Subject: Guide for our shuttle tables

Hello,

We build shuttle tables for assembly lines and need a profile rail guide: one rail with two flanged blocks. Two sets lie side by side under each table, so the pair takes any tilting across the rails. We need 50,000 sets a year and can pay about 45 euros a set.

The bed and table exist. The rail is 20 mm wide and 367 mm long, and lies against a shoulder 3.5 mm high. Six of our M5 x 16 socket screws hold it at 60 mm pitch, tightened to 8.8 N m; the end holes are 38 and 29 mm from the rail's ends. The table sits 30 ±0.1 mm above the bed. Its shoulder, 5 mm high, is 21.5 mm outside the rail's located side. Each block takes four screws on 53 x 40 mm, either M6 from above or M5 from below. Block centres are 118 mm apart, and we need 150 mm of travel with both blocks fully on the rail. The table has its own end stops.

Each block carries up to 2 kN in any direction across the rail, at up to 2 m/s, for 10,000 km. Pushing it along under that load may take 20 N at most, and there must be no play. A misfed press can put 20 kN straight down on one block, or 5 kN upward or sideways, and the guide must still run smoothly afterwards. A block may weigh 0.5 kg.

The air carries metal chips and oil mist, at 10 to 50 °C. We grease with an ordinary hand gun from the side away from the shoulder. The table is cut back over the blocks' outer ends, and 20 mm is free beyond each end of the rail.

Our fitters take blocks off the rail and put them back, so nothing may fall out. Whatever wears against the dirt must be replaceable without opening the running parts.

Regards,
Purchasing and Engineering, Shuttle Tables

## Design

**What 20 N and 20 kN leave open**

The drag limit settles the principle. Plain sliding pads with a friction of 0.1 would need 0.1 x 2,000 = 200 N under the running load. Rolling contact at about 0.004 needs 8 N, which leaves something for seals. The travel is longer than any block, so the balls have to recirculate.

Load comes from above, below and both sides. I use four rows of balls, two on the shoulders of the rail's head and two under it, each touching at 45 degrees. The upper pair takes downward load, the lower pair takes lift, and the two rows of one side take side load. Two rows in pointed grooves would save two loops. Under preload, though, each ball would touch at four points and could not roll without sliding, and I need preload to remove play.

The 20 kN overload sizes the balls. With 12 loaded balls of 4 mm in each of two rows, one ball carries 20,000 / (24 x 0.707) = 1,180 N. In grooves of 2.08 mm radius, 0.52 of the ball's diameter, I estimate about 3,850 MPa. The usual limit for a harmless dent is 4,200 MPa. Balls of 3 mm would fit 16 to a row but come out slightly above that limit, so I stay with 4 mm.

**How long a block may be**

The travel leaves 367 - 118 - 150 = 99 mm for a block. Filling that would give a steel body of about 72 mm, which weighs 0.51 kg before balls and ends and breaks the mass limit. The lower bound comes from the table screws. They sit 20 mm from the middle, and a 9.5 mm spot face reaches 24.75 mm. I make the body 50.5 mm long, which weighs about 0.35 kg and holds the 12 balls. Two ends of 13.5 mm bring the block to 77.5 mm.

**Thirty millimetres of height**

From the top down there are 10 mm to the channel's roof and 2.5 mm for a ball retainer and its clearance, and then the rail's top. The rail is 17.5 mm high. The block's legs stop 4.6 mm above the bed, 1.1 mm clear of its shoulder.

The rail's counterbores are 8.5 mm deep. A 5 mm screw head leaves 3.5 mm above it, enough for a 2.8 mm cap flush with the rail's top. Without the caps, every hole would collect chips and feed them to the seals. The rail has one section along its length, so it is sawn from cold-drawn C45, drilled while soft, induction hardened round the head and ground. Both ends are bevelled 0.45 x 0.8 mm, so that seal lips moulded 0.25 mm into the rail can climb on.

The body needs hard races, workable threads and a tough core, so I choose 20MnCr5, carburised at the races. Milled from a solid 63 x 25.4 x 50.5 mm blank, about 45% of the steel would become chips. At 100,000 bodies a year a forging is the cheaper start. It asks for flanks sloped 15 degrees and a 2 mm root radius. The M6 threads have a 5.3 mm core, so M5 screws pass from below; their spot faces scallop the flanks. One side is ground as the datum edge down to 7.5 mm depth, which covers the table's 5 mm shoulder.

**Turning the balls round**

Each row returns through a 4.5 mm bore in the leg. With level loops the two bores of a leg would be 6 mm apart, leaving 1.5 mm of steel between them. I tilt each loop 15 degrees outward, which leaves 5.3 mm and makes room for an M2.5 end screw.

The half turns are in the end caps. Machining eight curved passages per block in steel would not fit the price, so the caps are moulded in acetal, open toward the body. A separate moulded return guide forms the inner wall of both turns of a leg. The cap's scoop lifts each ball off the rail with a blunt tip 0.2 mm off the groove. At each end of the body's races a ramp, 0.2 mm over 1 mm, brings the balls into load gradually. Two moulded pins, pressed into reamed holes, keep cap and body in line. They also hold the cap when its screws are out.

Off the rail, each row is shut in between a retainer and the steel rib between the rows. The gap is 3.56 mm and a 4 mm ball cannot pass. The top retainer is an acetal frame. The two lower ones are thin and also carry a seal, so they are stiffer glass-filled PBT, held by a peg at mid-length and under hooks of both caps.

**Chips, oil and grease**

NBR end seals, resistant to the oil mist, wipe the rail's head and waist. They are moulded on stamped steel plates, which spread the clamping of the screws. Soft TPU strips close the long gaps beside the foot and run from end seal to end seal. Moulded onto the lower retainers, they could not be replaced without letting the balls out, so they are separate. Along its outer edge each strip has a foot 1.05 mm wide, in a slot between the retainer's sloped edge and the body's leg. The slot's mouth is only 0.7 mm wide, so the strip cannot drop out, but it can be drawn out lengthwise once an end seal is off.

Grease enters each block's outer end, through that cap and out of its two return guides, between their turns. A straight nipple would need the gun in line with the rail, not at the side from which the customer greases. I buy one angled at 67.5 degrees, pointing away from the shoulder. The inner port gets a bought plug. Balls and M2.5 x 16 button screws are bought too.

**Building a block**

The body lies on its mounting face. Both lower retainers are pressed in. The first cap, with greased balls in its turns and its guides pressed home, slides over the retainers' tongues; seal, screws and plug follow. Then come the top retainer, the bottom strips, the balls for races and bores, and the second cap with its seal, screws and nipple. Each loop holds 30 balls. Balls are graded in microns to set the preload. The greased blocks slide onto the rail with both datum edges on the same side. The hole caps travel loose, to be tapped in once the rail is bolted down.

**Against the brief**

- **Interfaces:** met as drawn: 20 mm rail, 367 mm length, hole positions, 21.5 mm offset, and both screw options. The height is 30 mm; its ±0.1 mm is to be measured at assembly.
- **Travel:** met, 367 - 118 - 77.5 = 171.5 mm.
- **Block mass:** met, about 0.43 kg: body 0.35, balls 0.03, ends and fittings 0.05.
- **20 kN down:** the contact estimate is below the limit; to be tested.
- **5 kN up or sideways:** the rail screws are the weak link. Each clamps with 8.8 / (0.2 x 0.005) = 8,800 N. Lift puts at most 5,000 N on one screw. Side load acts 13.8 mm above the bed and tilts the rail about a foot edge 9.3 mm out, giving 7,400 N if one screw takes it all. Both stay below the clamping force. A push away from the bed's shoulder is held by friction alone, about 0.15 x 8,800 = 1,300 N per screw. All six together hold 7,900 N, but near a rail end they do not share the load evenly. There the rail turns about its far end and slips at about 1,320 x (29 + 89 + 149 + 209 + 269 + 329) / 328 = 4,300 N, short of 5 kN: missed. The bed needs a second stop, along the rail's free side and no higher than the 3.5 mm shoulder, which means new holes in existing beds. That and smooth running afterwards are to be tested.
- **Life:** with an estimated dynamic rating of 17.75 kN, (17.75 / 2)³ x 50 = 35,000 km under a load straight down, up or sideways. At 45 degrees one row takes it all, so 2 kN counts as 2.83 kN and about 12,000 km are left; to be tested, as are 2 m/s and freedom from play.
- **Drag:** about 8 N rolling plus up to 5 N from the seals, 13 N in all; to be tested.
- **Temperature, chips and oil:** the materials suit them; sealing is to be tested.
- **Nothing falls out:** met by the 3.56 mm gaps.
- **Greasing:** to be tested, with the table run back from that end, as the gun leans outward. The nipple stands about 11 mm beyond the seal, within the 20 mm, but its axis is only 6.5 mm above the rail's top, so the gun's coupler must be tried there.
- **Replaceable seals:** met as drawn for end seals and bottom strips, as caps, retainers and loops stay shut. How readily a new strip feeds in is to be tested. The outer end seals come off at the rail's end, where the nipple has room to turn. The table's end stops keep a block from getting there, so the table is first unscrewed from the blocks and lifted off. The inner end seals need a block run off onto a dummy rail.
- **Price:** not costed. The forged body, moulded ends, stamped plates and single-section rail serve it.

Some weak spots stay open. I enter 27.76 kN as the static rating in each direction, but with only 12 balls a row the contact stress there is slightly over 4,200 MPa. In lift the legs open, and from an estimated 17 kN the contact runs over the race's edge; the rail screws would give way earlier than the rating too. Before release the rating must come down to 20 x (4,200 / 3,850)³ = 26 kN at most, and in lift below 17 kN. C45 is at the low end for hard races. The stress limit and the life assume about 58 HRC, so the first rails' hardness must be measured, and a steel with more carbon taken if they fall short. The cap screws get only 0.1 N m and thread locker, because acetal creeps. Nothing on the rail stops a block from sliding off, so the table's end stops must be fitted. Taking one off to reach an outer end seal would leave the table free to run off the rail, which is why the table is lifted off first.

To the buyer: the model that follows has no second bed stop yet. We should not release the guide before it is settled. May the stop be screwed to your beds?

design.py (build123d, millimetres) builds the pieces and their assembly, and ends with product, the parts list, where each made piece names the folder of its shop programs. Its other words: bodies: what moves as one, the first standing still; joins: how the copies of a body hold; joints: a tree, each at 0 in the pose drawn; after: joints that move first; stops: copies that meet at the end of a range; order: each copy with the way it comes from, and how far; show: about six seconds of the product at work; stands: false if it is held, hung or bolted down; mounted: what a wall, door or bench holds; comes_out: pulls right out; part_of: the larger machine; yearly: how many are made in a year; spec: the ratings, loads, sizes and flows of such a product.

FILE: design.py
"""Size 20 profile rail guide: one rail and two flanged blocks, each with four loops of balls.

The set lies on the blocks' mounting faces, so z is the depth under a block's top; x runs along the rail.
"""
from math import cos, radians, sin, tan

from build123d import *


# Rail, to the standard faces rail 20 and rail 20 foot (six M5 screws into the machine's bed)
HEIGHT = 30  # block's top to rail's foot
RAIL_W, RAIL_H, WAIST_W = 20, 17.5, 13.2
RAIL_TOP = HEIGHT - RAIL_H
FOOT_H, FOOT_CHAMFER = 4.1, 0.7
RIDGE_H = 2
SLOPE = (RAIL_W - WAIST_W) / 2  # 45 degrees from the waist to the head and to the foot
WAIST_Z = HEIGHT - FOOT_H - SLOPE
HEAD_Z = 16.2  # the ridge of the head, midway between two rows of balls
RAIL_HOLES, RAIL_PITCH, RAIL_HOLE_D = 6, 60, 6
RAIL_ENDS = (38, 29)  # a rail is cut to order, so its ends differ
END_LEAD, END_LEAD_L = 0.45, 0.8  # the ends are chamfered, for the seals and balls to climb
CBORE_D, CBORE_DEPTH, CBORE_MOUTH = 9.5, 8.5, 9.9  # for M5 cap screws
COVER_D, COVER_H, COVER_WALL = 9.6, 2.8, 1.2  # caps that close the counterbores flush
CRUSH_RIBS, CRUSH_R, CRUSH_D = 6, 0.5, 9.9  # ribs round each cap, which the counterbore crushes
HOLES_X = [(i - (RAIL_HOLES - 1) / 2) * RAIL_PITCH for i in range(RAIL_HOLES)]
RAIL_X0, RAIL_X1 = HOLES_X[0] - RAIL_ENDS[0], HOLES_X[-1] + RAIL_ENDS[1]

# Ball loops: 30 balls each, 12 of them loaded
BALL_D, CONTACT = 4, 45
RACE_R = 0.52 * BALL_D  # preload and the races' crowning are some microns
ROW_Y, ROW_DZ = 9.9, 3
PASSAGE_D, TURN_R, LOOP_TILT = 4.4, 3.7, 15
ROW_BALLS, BALL_PITCH, TURN_STEP = 12, 4.08, 69
RACE_LEAD, RACE_LEAD_L = 0.2, 1  # a ramp at each end of the body's races, which starts behind the return guide's wall
SCOOP_X = 2.6  # the scoop's blunt tip, 0.2 thick, stands this far from the body

# Block body, to the standard faces flange block 20 and flange block 20 top (four M6 screws from the table)
BLOCK_X = 59  # where the blocks stand on the rail
BODY_L, BODY_W, BODY_H, FLANGE_T = 50.5, 63, 25.4, 10
BOLT_D, BOLT_ALONG, BOLT_ACROSS, BOLT_MOUTH = 6, 40, 53, 6.6
BOLT_CORE = 5.3  # the threads' core lets M5 screws pass from below
SPOT_D, SPOT_Z = 9.5, 9.5
FLANK_Y, FLANK_ANGLE, TOP_CHAMFER, FLANGE_CHAMFER = 25.6, 15, 0.5, 1
ROOT_R = 2  # between flange and flank, as the forging die needs it
DATUM_H, RELIEF = 7.5, 0.3
PAD_YS = (5.5, 19.5)  # the top is relieved between these
ROOF_Z, ROOF_R, WALL_Y, RIB_Y = 10, 0.8, 9.8, 10.2
REBATE_Y, REBATE_Z = 15.5, 22.5
BORE_D, BORE_MOUTH = 4.5, 4.8
SCREW_D, SCREW_L, SCREW_Y, SCREW_HEAD = 2.5, 16, 18.8, (4.7, 1.4)
SCREW_CORE, SCREW_TAPPED, SCREW_DRILLED = 2.05, 7, 8
PIN_D, PIN_L, PIN_Y, PIN_Z, PIN_REAMED = 2.5, 2.5, 11.5, 3.3, 3.2
PEG_D, PEG_Y, PEG_Z, PEG_HOLE_Z = 1.5, 13.2, 21.8, 21.5  # pins each lower retainer's middle to the body
PRESS, LEAD = 0.05, 0.3  # moulded pins are so much larger than their holes, and have this chamfer

# End cap
CAP_L, CAP_W, CAP_ZS, CAP_CHAMFERS = 11, 43, (0.6, 25.3), (1.8, 0.8)
DRAFT, RAIL_GAP, PLAY, FIT = 0.6, 0.2, 0.1, 0.05
SCREW_HOLE_D, SLOT_PLAY, END_PLAY = 3.1, 0.15, 0.25
HOOK_Y, HOOK_Z = 10.3, 24.2  # a hook over the toe of the lower retainer's tongue
PORT_D, PORT_PITCH, PORT_Z, PORT_DEPTH, FEED_D = 6, 0.75, 6, 7, 2.5  # grease port M6 x 0.75
SIDE_PORT_D, SIDE_PORT_X, SIDE_PORT_DEPTH = 5, 6, 6
PANEL_X, PANEL_Z, PANEL_SIZE, PANEL_DEPTH = 4.8, 17, (4, 11), 0.3
CHANNEL_W, CHANNEL_DEPTH, CHANNEL_Y = 1.5, 1, 13
CORE_R, POCKET_Y, POCKET_Z, POCKET_SIZE, POCKET_DEPTH = 0.8, 17.9, 5.2, (4, 5.4), 2.2
WELL_Y, WELL_W, WELL_DEPTH = 13.9, 1.4, 8.5  # grease stands here, behind the side port's skin
CORES = [  # outline and depth of the hollows behind the seal
    ([(4.8, 2.3), (11.8, 2.3), (11.8, 8.4), (7.2, 10.3), (4.8, 10.3)], 8.5),
    ([(11, 10.8), (19.8, 10.2), (19.8, 13.3), (15.6, 13.3), (15.6, 19.1), (19.8, 19.1), (19.8, 23.6), (17.5, 23.6),
      (11.8, 21.6)], 3.7),
]

# Return guide and retainers
GUIDE_R, GUIDE_BACK, OIL_W, OIL_DEPTH, OIL_HOLE_D = 1.9, 0.05, 1.1, 0.55, 1
GUIDE_SHIFT = 0.1  # the guide's ball faces lie so far toward the races, to come nearly flush with them
GUIDE_PEG_Y, GUIDE_PEG_L = 13, 4.2
GATE_DIMPLE, DIMPLE_D, GUIDE_DIMPLE_D, GUIDE_GATE_Y = 0.35, 2.4, 1.3, 15.6  # the gates' stubs stay in dimples
KEEP_R, KEEP_DZ, KEEP_Y = 2.1, 0.6, 7.7
TOP_T, WINDOW_SIZE, WINDOW_PITCH = 1.6, (19, 8), 23
TAB_L, TAB_T, TAB_W = 2.5, 1, 8
TAB_Z = ROOF_Z + PLAY + TAB_T / 2
NOSE_Y, SHOULDER, BED_YS = 7, (8.3, 23.6), (12, 14.8)  # the lower retainer's nose in the waist, and its seal's bed
TOE_Y, TOE_T = 9.2, 0.85

# Seals; their lips are drawn as moulded, into the rail that bends them
SEAL_T, NOTCH_W, STRIP_T = 2.5, 5.4, 0.6
STRIP_HOOK = 0.4  # the bottom seal's foot hooks so far behind the lower retainer's sloped edge
LIP_L, LIP_EDGE, LIP_TIP, LIP_PRESS, NIPPLE_RECESS = 1.3, 0.3, 0.85, 0.25, 9.4
LIP_GAP, LIP_ROOT, LIP_RELIEF = 0.45, 0.95, 1.3  # off the rail: the lip's inner face, its back, the groove
PLATE_T, PLATE_RIM, PLATE_GAP, PLATE_R, OPENING_CORNER = 0.6, 0.8, 1.7, 0.5, 2.5
BED_Z = CAP_ZS[1] - STRIP_T
STRIP_LIP_Y = WAIST_W / 2 + CAP_ZS[1] - WAIST_Z - LIP_PRESS / cos(radians(45))

# Bought fittings of the grease ports
NIPPLE_THREAD, NIPPLE_AF, NIPPLE_HEX, NIPPLE_BORE = 5.5, 8, 5, 2
ELBOW_Z, ELBOW_D, SPOUT_ANGLE, SPOUT_L = 6, 7.6, 67.5, 12
PLUG_L, PLUG_AF, PLUG_HEAD = 6, 3, (9, 1.5)  # its head clamps the seal plate, as the nipple does

BLOCK_L = BODY_L + 2 * (CAP_L + SEAL_T)
SIDES = (1, -1)
ON_PLANE, UNDER_PLANE = (Align.CENTER, Align.CENTER, Align.MIN), (Align.CENTER, Align.CENTER, Align.MAX)
BOLTS = [(i * BOLT_ALONG / 2, j * BOLT_ACROSS / 2) for i in SIDES for j in SIDES]
SCREWS = [(s * SCREW_Y, HEAD_Z) for s in SIDES]
PINS = [(s * PIN_Y, PIN_Z) for s in SIDES]
PEGS = [(0, s * PEG_Y) for s in SIDES]
PLATE_HOLES = [((0, PORT_Z), PORT_D + 4 * PLAY)] + [(at, SCREW_D + 2 * PLAY) for at in SCREWS]
LEGS = [Pos(0, 0, HEAD_Z) * Rot(turn, 0, 0) for turn in (0, 180)]
# The middle of a loop in its leg: the race lies at -y, the return bore at +y.
LEG_LOOPS = [Pos(0, ROW_Y, s * ROW_DZ) * Rot(s * LOOP_TILT, 0, 0) * Pos(0, TURN_R, 0) for s in SIDES]
LOOPS = [leg * loop for leg in LEGS for loop in LEG_LOOPS]
MITRE_Y = LEG_LOOPS[0].position.Y + LEG_LOOPS[0].position.Z * tan(radians(LOOP_TILT))  # the turns' axes meet here
BORES = [tuple((loop * Pos(0, TURN_R, 0)).position)[1:] for loop in LOOPS]


def rows(outward=0):
    """(y, z) of the four rows of balls, moved along their lines of contact away from the rail."""
    y, dz = ROW_Y + outward * cos(radians(CONTACT)), ROW_DZ + outward * sin(radians(CONTACT))
    return [(i * y, HEAD_Z + j * dz) for i in SIDES for j in SIDES]


RAIL_RACES, BODY_RACES = rows(RACE_R - BALL_D / 2), rows(BALL_D / 2 - RACE_R)


def both_sides(half):
    """A closed outline from its corners at +y."""
    return half + [(-y, z) for y, z in reversed(half)]


def rail_section(stock=0):
    """Head with four races, waist and foot; stock lies on the faces that are ground."""
    side, waist = RAIL_W / 2, WAIST_W / 2
    ridge0, ridge1, foot = HEAD_Z - RIDGE_H / 2, HEAD_Z + RIDGE_H / 2, HEIGHT - FOOT_H
    with BuildSketch() as section:
        Polygon(*both_sides([
            (side - (ridge0 - RAIL_TOP) - stock, RAIL_TOP - stock), (side + stock, ridge0 + stock),
            (side + stock, ridge1 - stock), (waist, ridge1 + SLOPE), (waist, WAIST_Z),
            (side + stock, foot + stock), (side + stock, HEIGHT - FOOT_CHAMFER - stock),
            (side - FOOT_CHAMFER - stock, HEIGHT + stock)]), align=None)
        with Locations(*RAIL_RACES):
            Circle(RACE_R - stock, mode=Mode.SUBTRACT)
    return section.sketch


def make_rail():
    with BuildPart() as rail:
        with BuildSketch(Plane.YZ.offset(RAIL_X0)):
            add(rail_section())
        extrude(amount=RAIL_X1 - RAIL_X0)
        for i in (0, -1):
            end = rail.faces().sort_by(Axis.X)[i]
            chamfer(end.edges(), END_LEAD, END_LEAD_L, reference=end)
        with Locations(*[Pos(x, 0, RAIL_TOP) * Rot(180, 0, 0) for x in HOLES_X]):
            Hole(RAIL_HOLE_D / 2, RAIL_H)
            CounterSinkHole(CBORE_D / 2, CBORE_MOUTH / 2, CBORE_DEPTH, 90)
    return rail.part


def make_hole_cap():
    with BuildPart() as rib:
        Cylinder(CRUSH_R, COVER_H, align=ON_PLANE)
        chamfer(rib.edges().sort_by(Axis.Z)[-1], LEAD)
    with BuildPart() as cover:
        Cylinder(COVER_D / 2, COVER_H, align=ON_PLANE)
        chamfer(cover.edges().sort_by(Axis.Z)[-1], LEAD)
        with PolarLocations(CRUSH_D / 2 - CRUSH_R, CRUSH_RIBS, start_angle=180 / CRUSH_RIBS):
            add(rib.part)
        with BuildSketch(Plane.XY.offset(COVER_H)):
            Circle(COVER_D / 2 - COVER_WALL)
        extrude(amount=COVER_WALL - COVER_H, taper=2 * DRAFT, mode=Mode.SUBTRACT)
    return cover.part


def rebate_z(y):
    """The floor of the rebate in which the lower retainer lies; it slopes like the loop beside it."""
    return REBATE_Z + (y - WALL_Y) * tan(radians(LOOP_TILT))


def channel_section(stock=0):
    """The room between the body's legs, with four races; stock lies in the races, which are ground."""
    with BuildSketch() as section:
        Polygon(*both_sides([(WALL_Y, ROOF_Z), (WALL_Y, REBATE_Z), (REBATE_Y, rebate_z(REBATE_Y)), (REBATE_Y, HEIGHT)]),
                align=None)
        fillet(section.vertices().group_by(Axis.Y)[0], ROOF_R)
        with Locations((0, HEAD_Z)):
            Rectangle(2 * RIB_Y, 2 * ROW_DZ)
        with Locations(*BODY_RACES):
            Circle(RACE_R - stock)
    return section.sketch


def flank_y(z):
    return FLANK_Y - (z - FLANGE_T) * tan(radians(FLANK_ANGLE))


def make_block_body():
    side, (pad0, pad1), channel = BODY_W / 2, PAD_YS, channel_section()
    with BuildPart() as body:
        with BuildSketch(Plane.YZ) as section:
            Polygon(*both_sides([
                (pad0, 0), (pad0, RELIEF), (pad1, RELIEF), (pad1, 0), (side - TOP_CHAMFER, 0), (side, TOP_CHAMFER),
                (side, FLANGE_T - FLANGE_CHAMFER), (side - FLANGE_CHAMFER, FLANGE_T), (FLANK_Y, FLANGE_T),
                (flank_y(BODY_H), BODY_H)]), align=None)
            fillet(section.vertices().filter_by(lambda v: abs(v.X) == FLANK_Y), ROOT_R)
            add(channel, mode=Mode.SUBTRACT)
            with Locations((RELIEF - side, DATUM_H)):  # leaves the datum edge standing at -y
                Rectangle(FLANGE_T, FLANGE_T, align=(Align.MAX, Align.MIN), mode=Mode.SUBTRACT)
        extrude(amount=BODY_L / 2, both=True)
        # Spot faces for screws from below; their cutter scallops the flanks and runs out at the flanges' corners.
        with BuildSketch(Plane.XY.offset(SPOT_Z)):
            with Locations(*BOLTS):
                Circle(SPOT_D / 2)
            with GridLocations(BOLT_ALONG + SPOT_D, BOLT_ACROSS + SPOT_D, 2, 2):
                Rectangle(2 * SPOT_D, SPOT_D)
        extrude(amount=BODY_H, mode=Mode.SUBTRACT)
        with Locations(Pos(0, 0, SPOT_Z)), Locations(*BOLTS):
            CounterSinkHole(BOLT_D / 2, BOLT_MOUTH / 2, FLANGE_T, 90)
        with Locations(Pos(0, 0, BODY_H)), Locations(*PEGS):
            Hole(PEG_D / 2, BODY_H - PEG_HOLE_Z)
        for turn in (0, 180):
            with Locations(Rot(0, 0, turn) * Plane.YZ.offset(BODY_L / 2).location):
                with Locations(*BODY_RACES):
                    Cone(RACE_R - RACE_LEAD, RACE_R + RACE_LEAD, 2 * RACE_LEAD_L, align=UNDER_PLANE, mode=Mode.SUBTRACT)
                with Locations(*BORES):
                    CounterSinkHole(BORE_D / 2, BORE_MOUTH / 2, BODY_L / 2, 90)
                with Locations(*SCREWS):
                    CounterBoreHole(SCREW_CORE / 2, SCREW_D / 2, SCREW_TAPPED, SCREW_DRILLED)
                with Locations(*PINS):
                    Hole(PIN_D / 2, PIN_REAMED)
    return body.part


def rail_room(gap):
    return offset(rail_section(), gap, kind=Kind.INTERSECTION, mode=Mode.PRIVATE)


def cap_corners():
    side, (z0, z1), (c0, c1) = CAP_W / 2, CAP_ZS, CAP_CHAMFERS
    return both_sides([(side - c0, z0), (side, z0 + c0), (side, z1 - c1), (side - c1, z1)])


def cap_blank():
    toe, over, top = TOE_Y - FIT, TOE_T + FIT, CAP_ZS[1] + 1
    with BuildPart() as blank:
        with BuildSketch():
            Polygon(*cap_corners(), align=None)
            add(rail_room(RAIL_GAP), mode=Mode.SUBTRACT)
            Polygon(*both_sides([  # the body's rebate goes on through the cap, under a hook
                (HOOK_Y, HOOK_Z), (HOOK_Y, rebate_z(HOOK_Y) + over), (toe, rebate_z(toe) + over),
                (toe, rebate_z(toe) - FIT), (REBATE_Y, rebate_z(REBATE_Y) - FIT), (REBATE_Y, top)]),
                align=None, mode=Mode.SUBTRACT)
        extrude(amount=CAP_L, taper=DRAFT)
    return Plane.YZ * blank.part


def mitred(arm):
    """Two copies of an arm, each square to one loop of a leg, that meet between the rows."""
    with BuildPart() as pair:
        add(LEG_LOOPS[0] * arm)
        split(bisect_by=Plane.XY)
        mirror(about=Plane.XY)
    return pair.part


def half_cylinder(radius):
    with BuildPart() as arm:
        with Locations((0, 0, PASSAGE_D / 2)):
            Cylinder(radius, 2 * PASSAGE_D, align=UNDER_PLANE)
        split(bisect_by=Plane.YZ)
    return arm.part


def oil_groove(x, reach):
    """A groove from x outward along both arms, to so far beyond each loop's plane."""
    with BuildPart() as groove:
        with Locations((x, 0, reach)):
            Box(OIL_DEPTH, OIL_W, 2 * PASSAGE_D, align=(Align.MIN, Align.CENTER, Align.MAX))
    return mitred(groove.part)


def guide_back():
    """What is sunk into the guide's back: the grease groove and the gate's dimple."""
    groove = oil_groove(0, PASSAGE_D / 2)
    with BuildPart() as sunk:
        add(groove)
        with Locations(Plane.YZ), Locations((GUIDE_GATE_Y, 0)):
            Cylinder(GUIDE_DIMPLE_D / 2, GUIDE_BACK + GATE_DIMPLE, align=ON_PLANE)
    return sunk.part


def make_return_guide():
    """The inner wall of a leg's two turns; grease runs along its back, through its middle and on to both alike."""
    blank, back, crown = half_cylinder(GUIDE_R), guide_back(), oil_groove(GUIDE_R + FIT - OIL_DEPTH, -BALL_D / 4)
    with BuildPart() as arm:
        add(blank)
        with Locations((0, -GUIDE_SHIFT, 0)):
            Torus(TURN_R, PASSAGE_D / 2, rotation=(0, 0, 180), mode=Mode.SUBTRACT)
    with BuildPart() as guide:
        add(mitred(arm.part))
        with Locations(Plane.YZ), Locations((GUIDE_PEG_Y, 0)):  # pressed into the cap
            Cylinder((PEG_D + PRESS) / 2, GUIDE_PEG_L, align=ON_PLANE)
        chamfer(guide.faces().sort_by(Axis.X)[-1].edges(), LEAD)
        split(bisect_by=Plane.YZ.offset(GUIDE_BACK))
        add([back, crown], mode=Mode.SUBTRACT)
        with Locations(Plane.YZ), Locations((MITRE_Y, 0)):
            Hole(OIL_HOLE_D / 2)
    return guide.part


def cap_passages():
    """What is sunk into the cap's face toward the body."""
    r = PASSAGE_D / 2
    with BuildPart() as turn:  # where it meets the rail's race it leaves the scoop
        with BuildSketch(Plane.YZ):
            with BuildLine():
                Polyline((TURN_R, r), (0, r + FIT), (0, -r - FIT), (TURN_R, -r))
                ThreePointArc((TURN_R, -r), (TURN_R + r, 0), (TURN_R, r))
            make_face()
        revolve(axis=-Axis.Z, revolution_arc=180)
        with Locations(Plane.YZ):
            with Locations((-TURN_R, 0)):  # blunts the scoop
                Cylinder(RACE_R - RAIL_GAP + FIT, SCOOP_X, align=ON_PLANE)
            with Locations((TURN_R, 0)):  # flares the mouth at the return bore
                Cone(BORE_MOUTH / 2, BALL_D / 2, 1, align=ON_PLANE)
    seat = mitred(half_cylinder(GUIDE_R + FIT))
    with BuildPart() as passages:
        add([loop * turn.part for loop in LOOPS] + [leg * seat for leg in LEGS])
        with BuildSketch(Plane.YZ):  # holes for the guides' pegs
            with Locations(*[(s * GUIDE_PEG_Y, HEAD_Z) for s in SIDES]):
                Circle(PEG_D / 2)
        extrude(amount=GUIDE_PEG_L + 2 * END_PLAY)
        with BuildSketch(Plane.YZ):  # grease channel from the port to both guides and both wells
            with Locations((0, PORT_Z)):
                Rectangle(2 * WELL_Y, CHANNEL_W)
            with Locations(*[(s * CHANNEL_Y, PORT_Z) for s in SIDES]):
                Rectangle(CHANNEL_W, HEAD_Z - ROW_DZ - r - PORT_Z, align=(Align.CENTER, Align.MIN))
        extrude(amount=CHANNEL_DEPTH)
        with BuildSketch(Plane.YZ):
            with Locations((0, PORT_Z)):
                Circle(FEED_D / 2)
        extrude(amount=CAP_L - PORT_DEPTH)
        with BuildSketch(Plane.YZ):  # hollows beside the side ports keep the walls even
            with Locations(*[(s * POCKET_Y, POCKET_Z) for s in SIDES]):
                RectangleRounded(*POCKET_SIZE, CORE_R)
        extrude(amount=POCKET_DEPTH)
        with BuildSketch():
            with Locations(*[(s * WELL_Y, POCKET_Z) for s in SIDES]):
                Rectangle(WELL_W, POCKET_SIZE[1])
        add(Plane.YZ * extrude(amount=WELL_DEPTH, taper=DRAFT, mode=Mode.PRIVATE))
        with BuildSketch(Plane.YZ):  # slot for the top retainer
            with Locations((0, TAB_Z)):
                Rectangle(TAB_W + SLOT_PLAY, TAB_T + SLOT_PLAY)
        extrude(amount=TAB_L + END_PLAY)
    return passages.part


def cap_side():
    """The sunk panel and the side port at +y, which is moulded shut and pierced only if it is used."""
    with BuildPart() as hollows:
        with BuildSketch():
            with Locations((SIDE_PORT_X, PORT_Z)):
                Circle(SIDE_PORT_D / 2)
        extrude(amount=SIDE_PORT_DEPTH, taper=DRAFT)
        with BuildSketch():
            with Locations((PANEL_X, PANEL_Z)):
                RectangleRounded(*PANEL_SIZE, 0.5)
        extrude(amount=PANEL_DEPTH)
    return Plane.XZ.offset(-CAP_W / 2) * hollows.part


def cap_hollows():
    """What is sunk into the cap's face toward the seal."""
    with BuildPart() as hollows:
        for corners, depth in CORES:
            with BuildSketch():
                Polygon(*corners, align=None)
            extrude(amount=depth, taper=DRAFT)
            fillet(hollows.edges(Select.LAST).filter_by(Plane.XY, reverse=True), CORE_R)
        mirror(about=Plane.YZ)
        with BuildSketch():
            with Locations(*SCREWS):
                Circle(SCREW_HOLE_D / 2)
        extrude(amount=CAP_L, taper=DRAFT)
        with Locations((0, PORT_Z)):
            Cylinder(PORT_D / 2, PORT_DEPTH, align=ON_PLANE)
    return Plane((CAP_L, 0, 0), x_dir=(0, -1, 0), z_dir=(-1, 0, 0)) * hollows.part


def make_end_cap():
    blank, passages, hollows, side = cap_blank(), cap_passages(), cap_hollows(), cap_side()
    with BuildPart() as cap:
        add(blank)
        add([passages, hollows, side, side.mirror(Plane.XZ)], mode=Mode.SUBTRACT)
        with BuildSketch(Plane.YZ):  # pins, pressed into the body, line the turns up with its races and bores
            with Locations(*PINS):
                Circle((PIN_D + PRESS) / 2)
        extrude(amount=-PIN_L)
        chamfer(cap.faces().sort_by(Axis.X)[:2].edges(), LEAD)
    return cap.part


def make_top_retainer():
    """A frame over the rail's top; its edges keep the two upper rows in their races."""
    back, edge = ROOF_Z + PLAY, HEAD_Z - ROW_DZ - KEEP_DZ
    with BuildPart() as retainer:
        with BuildSketch(Plane.YZ):
            Polygon(*both_sides([(WALL_Y - ROOF_R, back), (WALL_Y - ROOF_R, edge), (KEEP_Y, edge),
                                 (KEEP_Y - (edge - back - TOP_T), back + TOP_T)]), align=None)
            with Locations(*rows()):
                Circle(KEEP_R, mode=Mode.SUBTRACT)
        extrude(amount=BODY_L / 2 - END_PLAY, both=True)
        with Locations((0, 0, TAB_Z)):
            Box(BODY_L + 2 * TAB_L, TAB_W, TAB_T)
        ends = retainer.edges().filter_by(lambda e: abs(e.center().X) > BODY_L / 2 + TAB_L - PLAY)
        chamfer(ends.filter_by(lambda e: e.center().Z > back + PLAY), 2 * LEAD)
        with Locations((0, 0, back)):
            Cylinder(DIMPLE_D / 2, GATE_DIMPLE, align=ON_PLANE, mode=Mode.SUBTRACT)
        with BuildSketch(Plane.XY.offset(back)):
            with GridLocations(WINDOW_PITCH, 0, 2, 1):
                RectangleRounded(*WINDOW_SIZE, 1)
        extrude(amount=TOP_T, mode=Mode.SUBTRACT)
    return retainer.part


def make_lower_retainer():
    """A stiff strip that keeps a lower row in its race and carries the bottom seal.

    A peg pins its middle to the body, and its tongues run on under the caps' hooks.
    """
    edge, inner, (bed0, bed1) = HEAD_Z + ROW_DZ + KEEP_DZ, WALL_Y - PLAY, BED_YS
    hook = bed1 - STRIP_HOOK
    bed = [(hook, rebate_z(hook)), (bed1, BED_Z), (bed0, BED_Z), (bed0, rebate_z(bed0) + TOE_T)]
    with BuildPart() as retainer:
        with BuildSketch(Plane.YZ):
            Polygon((TOE_Y, rebate_z(TOE_Y)), *bed, (TOE_Y, rebate_z(TOE_Y) + TOE_T), align=None)
        extrude(amount=BODY_L / 2 + CAP_L - END_PLAY, both=True)
        ends = retainer.faces().filter_by(Axis.X).edges()
        chamfer(ends.filter_by(lambda e: e.center().Z < rebate_z(bed1) - PLAY), LEAD)
        with BuildSketch(Plane.YZ):
            Polygon((inner, edge), (inner, rebate_z(inner)), *bed, SHOULDER, (NOSE_Y, WAIST_Z - PLAY),
                    (NOSE_Y, edge + KEEP_Y - NOSE_Y), (KEEP_Y, edge), align=None)
            with Locations(*rows()):
                Circle(KEEP_R, mode=Mode.SUBTRACT)
        extrude(amount=BODY_L / 2 - END_PLAY, both=True)
        with Locations((0, PEG_Y, PEG_Z)):
            Cylinder((PEG_D + PRESS) / 2, BED_Z - PEG_Z, align=ON_PLANE)
        chamfer(retainer.faces().filter_by(lambda f: abs(f.center().Z - PEG_Z) < 0.01).edges(), LEAD)
    return retainer.part


def make_bottom_seal():
    """A loose strip from end seal to end seal, hooked behind the lower retainer; the rail's foot bends its lip."""
    under, bed1 = CAP_ZS[1], BED_YS[1] + FIT
    hook = bed1 - STRIP_HOOK
    with BuildPart() as seal:
        with BuildSketch(Plane.YZ):
            Polygon((STRIP_LIP_Y, under), (STRIP_LIP_Y, BED_Z), (bed1, BED_Z), (hook, rebate_z(hook)),
                    (REBATE_Y, rebate_z(REBATE_Y)), (REBATE_Y, under), align=None)
        extrude(amount=BODY_L / 2 + CAP_L, both=True)
    return seal.part


def opening_corners(gap, tip):
    """An opening that stands so far off the rail at +y, from the leg's tip to the bridge."""
    head, waist, roof, waist_z = RAIL_W / 2 + gap, WAIST_W / 2 + gap, RAIL_TOP - gap, WAIST_Z - PLATE_RIM
    return [(waist + tip - waist_z, tip), (waist, waist_z), (head, waist_z - SLOPE), (head, roof + OPENING_CORNER),
            (head - OPENING_CORNER, roof)]


def plate_corners():
    """An ear at each side lies under a cap screw's head."""
    side, z0, z1 = CAP_W / 2 - PLATE_RIM, CAP_ZS[0] + PLATE_RIM, CAP_ZS[1] - PLATE_RIM
    corner, notch, ear = CAP_CHAMFERS[0], NOTCH_W / 2, PLATE_RIM - 2 * PLAY
    return both_sides([
        (side - corner, z0), (side, z0 + corner), (side, HEAD_Z - notch), (side + ear, HEAD_Z - notch + ear),
        (side + ear, HEAD_Z + notch - ear), (side, HEAD_Z + notch), (side, z1), *opening_corners(PLATE_GAP, z1)])


def make_seal_plate():
    with BuildPart() as plate:
        with BuildSketch(Plane.YZ) as outline:
            Polygon(*plate_corners(), align=None)
            fillet(outline.vertices(), PLATE_R)
            for at, d in PLATE_HOLES:
                with Locations(at):
                    Circle(d / 2, mode=Mode.SUBTRACT)
        extrude(amount=PLATE_T)
    return plate.part


def along_rail(*stations):
    """A loft through the rail's outline; each station is an x and the gap that the outline has there."""
    with BuildPart() as lofted:
        for x, gap in stations:
            with BuildSketch(Plane.YZ.offset(x)):
                add(rail_room(gap))
        loft(ruled=True)
    return lofted.part


def lip_room():
    """The end seal's opening, which narrows to the lip's edge."""
    return along_rail((0, LIP_GAP), (SEAL_T - LIP_EDGE, -LIP_PRESS), (SEAL_T, -LIP_PRESS))


def make_end_seal():
    """Rubber moulded over the seal plate; its thin lip leans outward and wipes the rail's whole head and waist."""
    room, plate = lip_room(), make_seal_plate()
    lip = along_rail((SEAL_T - LIP_L, LIP_ROOT), (SEAL_T, LIP_TIP - LIP_PRESS))
    with BuildPart() as relief:  # frees the lip's back
        with BuildSketch(Plane.YZ.offset(SEAL_T)):
            Polygon(*both_sides(opening_corners(LIP_RELIEF, BED_Z)), align=None)
        extrude(amount=LIP_L, dir=(-1, 0, 0))
        add(lip, mode=Mode.SUBTRACT)
    with BuildPart() as seal:
        with BuildSketch(Plane.YZ):
            Polygon(*cap_corners(), align=None)
        extrude(amount=SEAL_T)
        add([room, relief.part], mode=Mode.SUBTRACT)
        with BuildSketch(Plane.YZ):  # the bottom seals' lips go on to the wiper, and close the corners
            with Locations((STRIP_LIP_Y, BED_Z)):
                Rectangle(BED_YS[0] - STRIP_LIP_Y, STRIP_T, align=Align.MIN)
            mirror(about=Plane.YZ)
        extrude(amount=SEAL_T)
        with BuildSketch(Plane.YZ):  # the cap screws and the nipple or plug bear on the bare plate
            with Locations(*[(s * (SCREW_Y + NOTCH_W / 2), HEAD_Z) for s in SIDES]):
                SlotCenterToCenter(NOTCH_W, NOTCH_W)
            SlotCenterToCenter(2 * PORT_Z, NIPPLE_RECESS, rotation=90)
        extrude(amount=SEAL_T, mode=Mode.SUBTRACT)
        add(plate, mode=Mode.SUBTRACT)
    return seal.part


def make_ball():
    with BuildPart() as ball:
        Sphere(BALL_D / 2)
    return ball.part


def socket_screw(d, length, head, socket):
    head_d, head_h = head
    with BuildPart() as screw:
        with BuildSketch(Plane.XZ) as half:
            Polygon((0, -length), (d / 2 - LEAD, -length), (d / 2, LEAD - length), (d / 2, 0),
                    (head_d / 2, 0), (head_d / 2, head_h), (0, head_h), align=None)
            fillet(half.vertices().group_by(Axis.Y)[-1].sort_by(Axis.X)[-1], 0.8 * head_h)
        revolve(axis=Axis.Z)
        with BuildSketch(Plane.XY.offset(head_h)):
            RegularPolygon(socket / 2, 6, major_radius=False)
        extrude(amount=-0.7 * socket, mode=Mode.SUBTRACT)
    return screw.part


def make_cap_screw():
    return socket_screw(SCREW_D, SCREW_L, SCREW_HEAD, 1.5)


def make_port_plug():
    return socket_screw(PORT_D, PLUG_L, PLUG_HEAD, PLUG_AF)


SPOUT = Pos(0, 0, ELBOW_Z) * Rot(0, SPOUT_ANGLE, 0)


def make_grease_nipple():
    # Cone head of 6.5 to DIN 71412
    with BuildPart() as spout:
        with BuildSketch(Plane.XZ):
            Polygon((0, 0), (3.2, 0), (3.2, 4.5), (2.3, 6), (2.3, 7.2), (3.25, 8.5), (3.25, 9.5), (2.1, SPOUT_L),
                    (0, SPOUT_L), align=None)
        revolve(axis=Axis.Z)
    with BuildPart() as nipple:
        Cylinder(PORT_D / 2, NIPPLE_THREAD, align=UNDER_PLANE)
        with BuildSketch():
            RegularPolygon(NIPPLE_AF / 2, 6, major_radius=False, rotation=30)
        extrude(amount=NIPPLE_HEX)
        with Locations(SPOUT):
            Sphere(ELBOW_D / 2)
            add(spout.part)
            Sphere(0.65 * NIPPLE_BORE, mode=Mode.SUBTRACT)
            Cylinder(NIPPLE_BORE / 2, SPOUT_L, align=ON_PLANE, mode=Mode.SUBTRACT)
        with Locations((0, 0, ELBOW_Z)):
            Cylinder(NIPPLE_BORE / 2, ELBOW_Z + NIPPLE_THREAD, align=UNDER_PLANE, mode=Mode.SUBTRACT)
    return nipple.part


# Both datum edges face -y, toward the table's one shoulder.
BLOCKS = [Pos(-BLOCK_X, 0, 0), Pos(BLOCK_X, 0, 0)]
# Of a block's two ends, the first is the inner one and has the plug; the nipples point outward.
HALVES = [block * Rot(0, 0, inner + turn) for block, inner in zip(BLOCKS, (0, 180)) for turn in (0, 180)]
ENDS = [half * Pos(BODY_L / 2, 0, 0) for half in HALVES]
# Half of a block's balls: those in the turns of one cap, then those in the races and bores of its side.
TURN_BALLS = [loop * Pos(BODY_L / 2, 0, 0) * Rot(0, 0, i * TURN_STEP) * Pos(TURN_R, 0, 0)
              for loop in LOOPS for i in (0, -1, 1)]
STRAIGHT_BALLS = [loop * Pos((i - (ROW_BALLS - 1) / 2) * BALL_PITCH, s * TURN_R, 0)
                  for loop in LOOPS[:2] for s in SIDES for i in range(ROW_BALLS)]


def on_end(end, x, at):
    """The place of a screw that goes into a block's end, x beyond the body."""
    return end * Plane.YZ.offset(x).location * Pos(*at)


# Both spouts point to +y.
NIPPLES = [on_end(end, CAP_L + PLATE_T, (0, PORT_Z)) * Rot(0, 0, turn) for end, turn in zip(ENDS[1::2], (180, 0))]

if __name__ == "__main__":
    rail, body, cap, guide = make_rail(), make_block_body(), make_end_cap(), make_return_guide()
    top, lower, strip = make_top_retainer(), make_lower_retainer(), make_bottom_seal()
    plate, seal = make_seal_plate(), make_end_seal()
    ball, cap_screw, cover = make_ball(), make_cap_screw(), make_hole_cap()
    nipple, plug = make_grease_nipple(), make_port_plug()
    assembly = Compound(children=[
        Location() * rail,  # Rail-1
        *[Pos(x, 0, RAIL_TOP) * cover for x in HOLES_X],  # Hole cap
        *[block * body for block in BLOCKS],  # Block body
        *[block * top for block in BLOCKS],  # Top retainer
        *[half * lower for half in HALVES],  # Lower retainer
        *[half * strip for half in HALVES],  # Bottom seal
        *[half * place * ball for half in HALVES for place in TURN_BALLS + STRAIGHT_BALLS],  # Ball
        *[end * cap for end in ENDS],  # End cap
        *[end * leg * guide for end in ENDS for leg in LEGS],  # Return guide
        *[on_end(end, CAP_L + PLATE_T, at) * cap_screw for end in ENDS for at in SCREWS],  # Cap screw
        *[end * Pos(CAP_L, 0, 0) * plate for end in ENDS],  # Seal plate
        *[end * Pos(CAP_L, 0, 0) * seal for end in ENDS],  # End seal
        *[on_end(end, CAP_L + PLATE_T, (0, PORT_Z)) * plug for end in ENDS[::2]],  # Port plug
        *[place * nipple for place in NIPPLES],  # Grease nipple
    ])

BALLS_A_HALF = len(TURN_BALLS) + len(STRAIGHT_BALLS)
IN_A_BLOCK = {"Block body": 1, "Top retainer": 1, "Lower retainer": 2, "Bottom seal": 2, "Ball": 2 * BALLS_A_HALF,
              "End cap": 2, "Return guide": 4, "Cap screw": 4, "Seal plate": 2, "End seal": 2, "Port plug": 1,
              "Grease nipple": 1}
HOLE_CAPS = [f"Hole cap-{i + 1}" for i in range(RAIL_HOLES)]


def copies(piece, block, end=None):
    """The names of a piece's copies in one block, or at one of its ends."""
    n = IN_A_BLOCK[piece]
    names = [f"{piece}-{block * n + i + 1}" for i in range(n)]
    return names if end is None else names[end * n // 2:(end + 1) * n // 2]


def block_steps(block, out):
    """A block is built lying on its mounting face and slid onto the rail; out is the way to its nipple along x."""
    def put(names, way):
        return {"put": names, "from": [way, 0, 0], "travel": BLOCK_L}

    def moulded(insert, seal, end, way):
        name, = copies(seal, block, end)
        steps = [{"put": copies(insert, block, end)}, {"put": [name], "from": way, "travel": HEIGHT}]
        return [{"group": name.lower(), "steps": steps}, {"put": [f"@{name.lower()}"], "from": way, "travel": HEIGHT}]

    def closed(end, way, fitting):  # the balls stick in the greased turns while the cap slides over the tongues
        (cap,), balls = copies("End cap", block, end), copies("Ball", block, end)[:len(TURN_BALLS)]
        filled = [{"put": [cap]}, *[put(balls[i::3], -way) for i in range(3)],
                  put(copies("Return guide", block, end), -way)]
        return [{"group": cap.lower(), "steps": filled}, put([f"@{cap.lower()}"], way),
                *moulded("Seal plate", "End seal", end, [way, 0, 0]),
                put(copies("Cap screw", block, end), way), put(copies(fitting, block), way)]

    straight = [copies("Ball", block, end)[len(TURN_BALLS):] for end in (0, 1)]
    steps = [{"put": copies("Block body", block)},
             {"put": copies("Lower retainer", block), "from": [0, 0, 1], "travel": HEIGHT},
             *closed(0, -out, "Port plug"), put(copies("Top retainer", block), out),
             put(copies("Bottom seal", block), out)]
    steps += [put(straight[0][ROW_BALLS - 1 - i::ROW_BALLS] + straight[1][i::ROW_BALLS], out) for i in range(ROW_BALLS)]
    steps += closed(1, out, "Grease nipple")
    return [{"group": f"block {block + 1}", "steps": steps},
            {"put": [f"@block {block + 1}"], "from": [out, 0, 0], "travel": (RAIL_X1 - RAIL_X0) / 2}]


def joined(piece, host, how):
    """Each copy of a piece with the copy of its host that it belongs to."""
    count, share = len(BLOCKS) * IN_A_BLOCK[piece], IN_A_BLOCK[piece] // IN_A_BLOCK[host]
    return [[f"{piece}-{i + 1}", f"{host}-{i // share + 1}", how] for i in range(count)]


def port_thread(male, start, end):
    return [{"male": male, "d": PORT_D, "pitch": PORT_PITCH, "from": start, "to": end}]


STATIC_RATING = 27760
BETWEEN = 2 * BLOCK_X - BLOCK_L
TO_LEFT, TO_RIGHT = RAIL_X0 + BLOCK_X + BLOCK_L / 2, RAIL_X1 - BLOCK_X - BLOCK_L / 2
PORT_THREAD = port_thread(False, [CAP_L, 0, PORT_Z], [CAP_L - PORT_DEPTH, 0, PORT_Z])

product = {
    "name": "Flanged linear guide, size 20, with two blocks",
    "yearly": 50000,
    "pieces": {
        "Rail": {"folder": "rail", "material": "steel C45", "finish": "steel"},
        "Hole cap": {"folder": "hole_cap", "material": "acetal (POM)", "finish": "black plastic"},
        "Block body": {"folder": "block_body", "material": "case-hardening steel 20MnCr5", "finish": "steel"},
        "End cap": {"folder": "end_cap", "material": "acetal (POM)", "finish": "black plastic", "threads": PORT_THREAD},
        "Return guide": {"folder": "return_guide", "material": "acetal (POM)", "finish": "black plastic"},
        "Top retainer": {"folder": "top_retainer", "material": "acetal (POM)", "finish": "black plastic"},
        "Lower retainer": {"folder": "lower_retainer", "material": "PBT-GF30", "finish": "black plastic"},
        "Bottom seal": {"folder": "bottom_seal", "material": "TPU", "finish": "black plastic"},
        "Seal plate": {"folder": "seal_plate", "material": "steel DC01", "finish": "blackened steel"},
        "End seal": {"folder": "end_seal", "material": "rubber NBR", "finish": "black rubber"},
        "Ball": {"bought": f"BALL {BALL_D}"},
        "Cap screw": {"bought": f"ISO7380 M{SCREW_D}x{SCREW_L}", "finish": "blackened steel"},
        "Port plug": {"bought": "screw plug M6x0.75 x 6, low head, hexagon socket", "material": "steel", "grams": 1.8,
                      "finish": "blackened steel", "threads": port_thread(True, [0, 0, 0], [0, 0, -PLUG_L])},
        "Grease nipple": {"bought": "grease nipple M6x0.75, angled 67.5 degrees", "material": "steel", "grams": 5,
                          "finish": "nickel", "threads": port_thread(True, [0, 0, 0], [0, 0, -NIPPLE_THREAD])},
    },
    "bodies": {"rail": ["Rail-1", *HOLE_CAPS],
               "left block": [name for piece in IN_A_BLOCK for name in copies(piece, 0)],
               "right block": [name for piece in IN_A_BLOCK for name in copies(piece, 1)]},
    # The cap screws take only 0.1 N m, as acetal creeps, and also get thread locker
    "joins": [*joined("End seal", "Seal plate", "overmould"),
              *joined("Lower retainer", "Block body", "press"), *joined("End cap", "Block body", "press"),
              *joined("Return guide", "End cap", "press"), *[[name, "Rail-1", "press"] for name in HOLE_CAPS]],
    "joints": [  # the rail has no end stops: each block slides off its end
        {"name": "left", "type": "slide", "on": "rail", "moves": "left block", "at": [-BLOCK_X, 0, HEAD_Z],
         "axis": [1, 0, 0], "range": [TO_LEFT - BLOCK_L, TO_RIGHT + BETWEEN], "after": {"right": TO_RIGHT},
         "comes_out": True},
        {"name": "right", "type": "slide", "on": "rail", "moves": "right block", "at": [BLOCK_X, 0, HEAD_Z],
         "axis": [1, 0, 0], "range": [TO_LEFT - BETWEEN, TO_RIGHT + BLOCK_L], "after": {"left": TO_LEFT},
         "comes_out": True},
    ],
    "stops": [{"joint": "left", "at": TO_RIGHT + BETWEEN, "between": ["End seal-1", "End seal-3"]},
              {"joint": "right", "at": TO_LEFT - BETWEEN, "between": ["End seal-3", "End seal-1"]}],
    # Each block is also greased before it goes onto the rail
    # The hole caps come loose with the set; the fitter taps them in flush once the rail is bolted down
    "order": [{"put": ["Rail-1"]}, {"put": HOLE_CAPS, "from": [0, 0, -1], "travel": 2 * COVER_H},
              *block_steps(0, -1), *block_steps(1, 1)],
    "show": [{"move": {"left": -80, "right": -80}, "seconds": 1.5}, {"move": {"left": 75, "right": 75}, "seconds": 3},
             {"move": {"left": 0, "right": 0}, "seconds": 1.5}],
    "stands": False,
    "mounted": ["Rail-1"],
    "part_of": "machine axis",
    "spec": {
        "size": [RAIL_X1 - RAIL_X0, BODY_W, HEIGHT],
        "grams": 1600,
        "mates": [["Rail-1", "rail 20"], ["Rail-1", "rail 20 foot"],
                  *[[f"Block body-{i}", face] for i in (1, 2) for face in ("flange block 20", "flange block 20 top")]],
        "loads": [{"on": "Block body-1", "newtons": STATIC_RATING, "way": way}
                  for way in ([0, 0, 1], [0, 0, -1], [0, 1, 0])],
        "flows": [{"of": "grease", "bar": 3, "bore": OIL_DEPTH - GUIDE_BACK,
                   "in": (NIPPLES[0] * SPOUT * Pos(0, 0, SPOUT_L - 1)).position,
                   "out": (ENDS[1] * leg * Pos(GUIDE_R - OIL_DEPTH / 2, MITRE_Y, 0)).position} for leg in LEGS],
    },
}
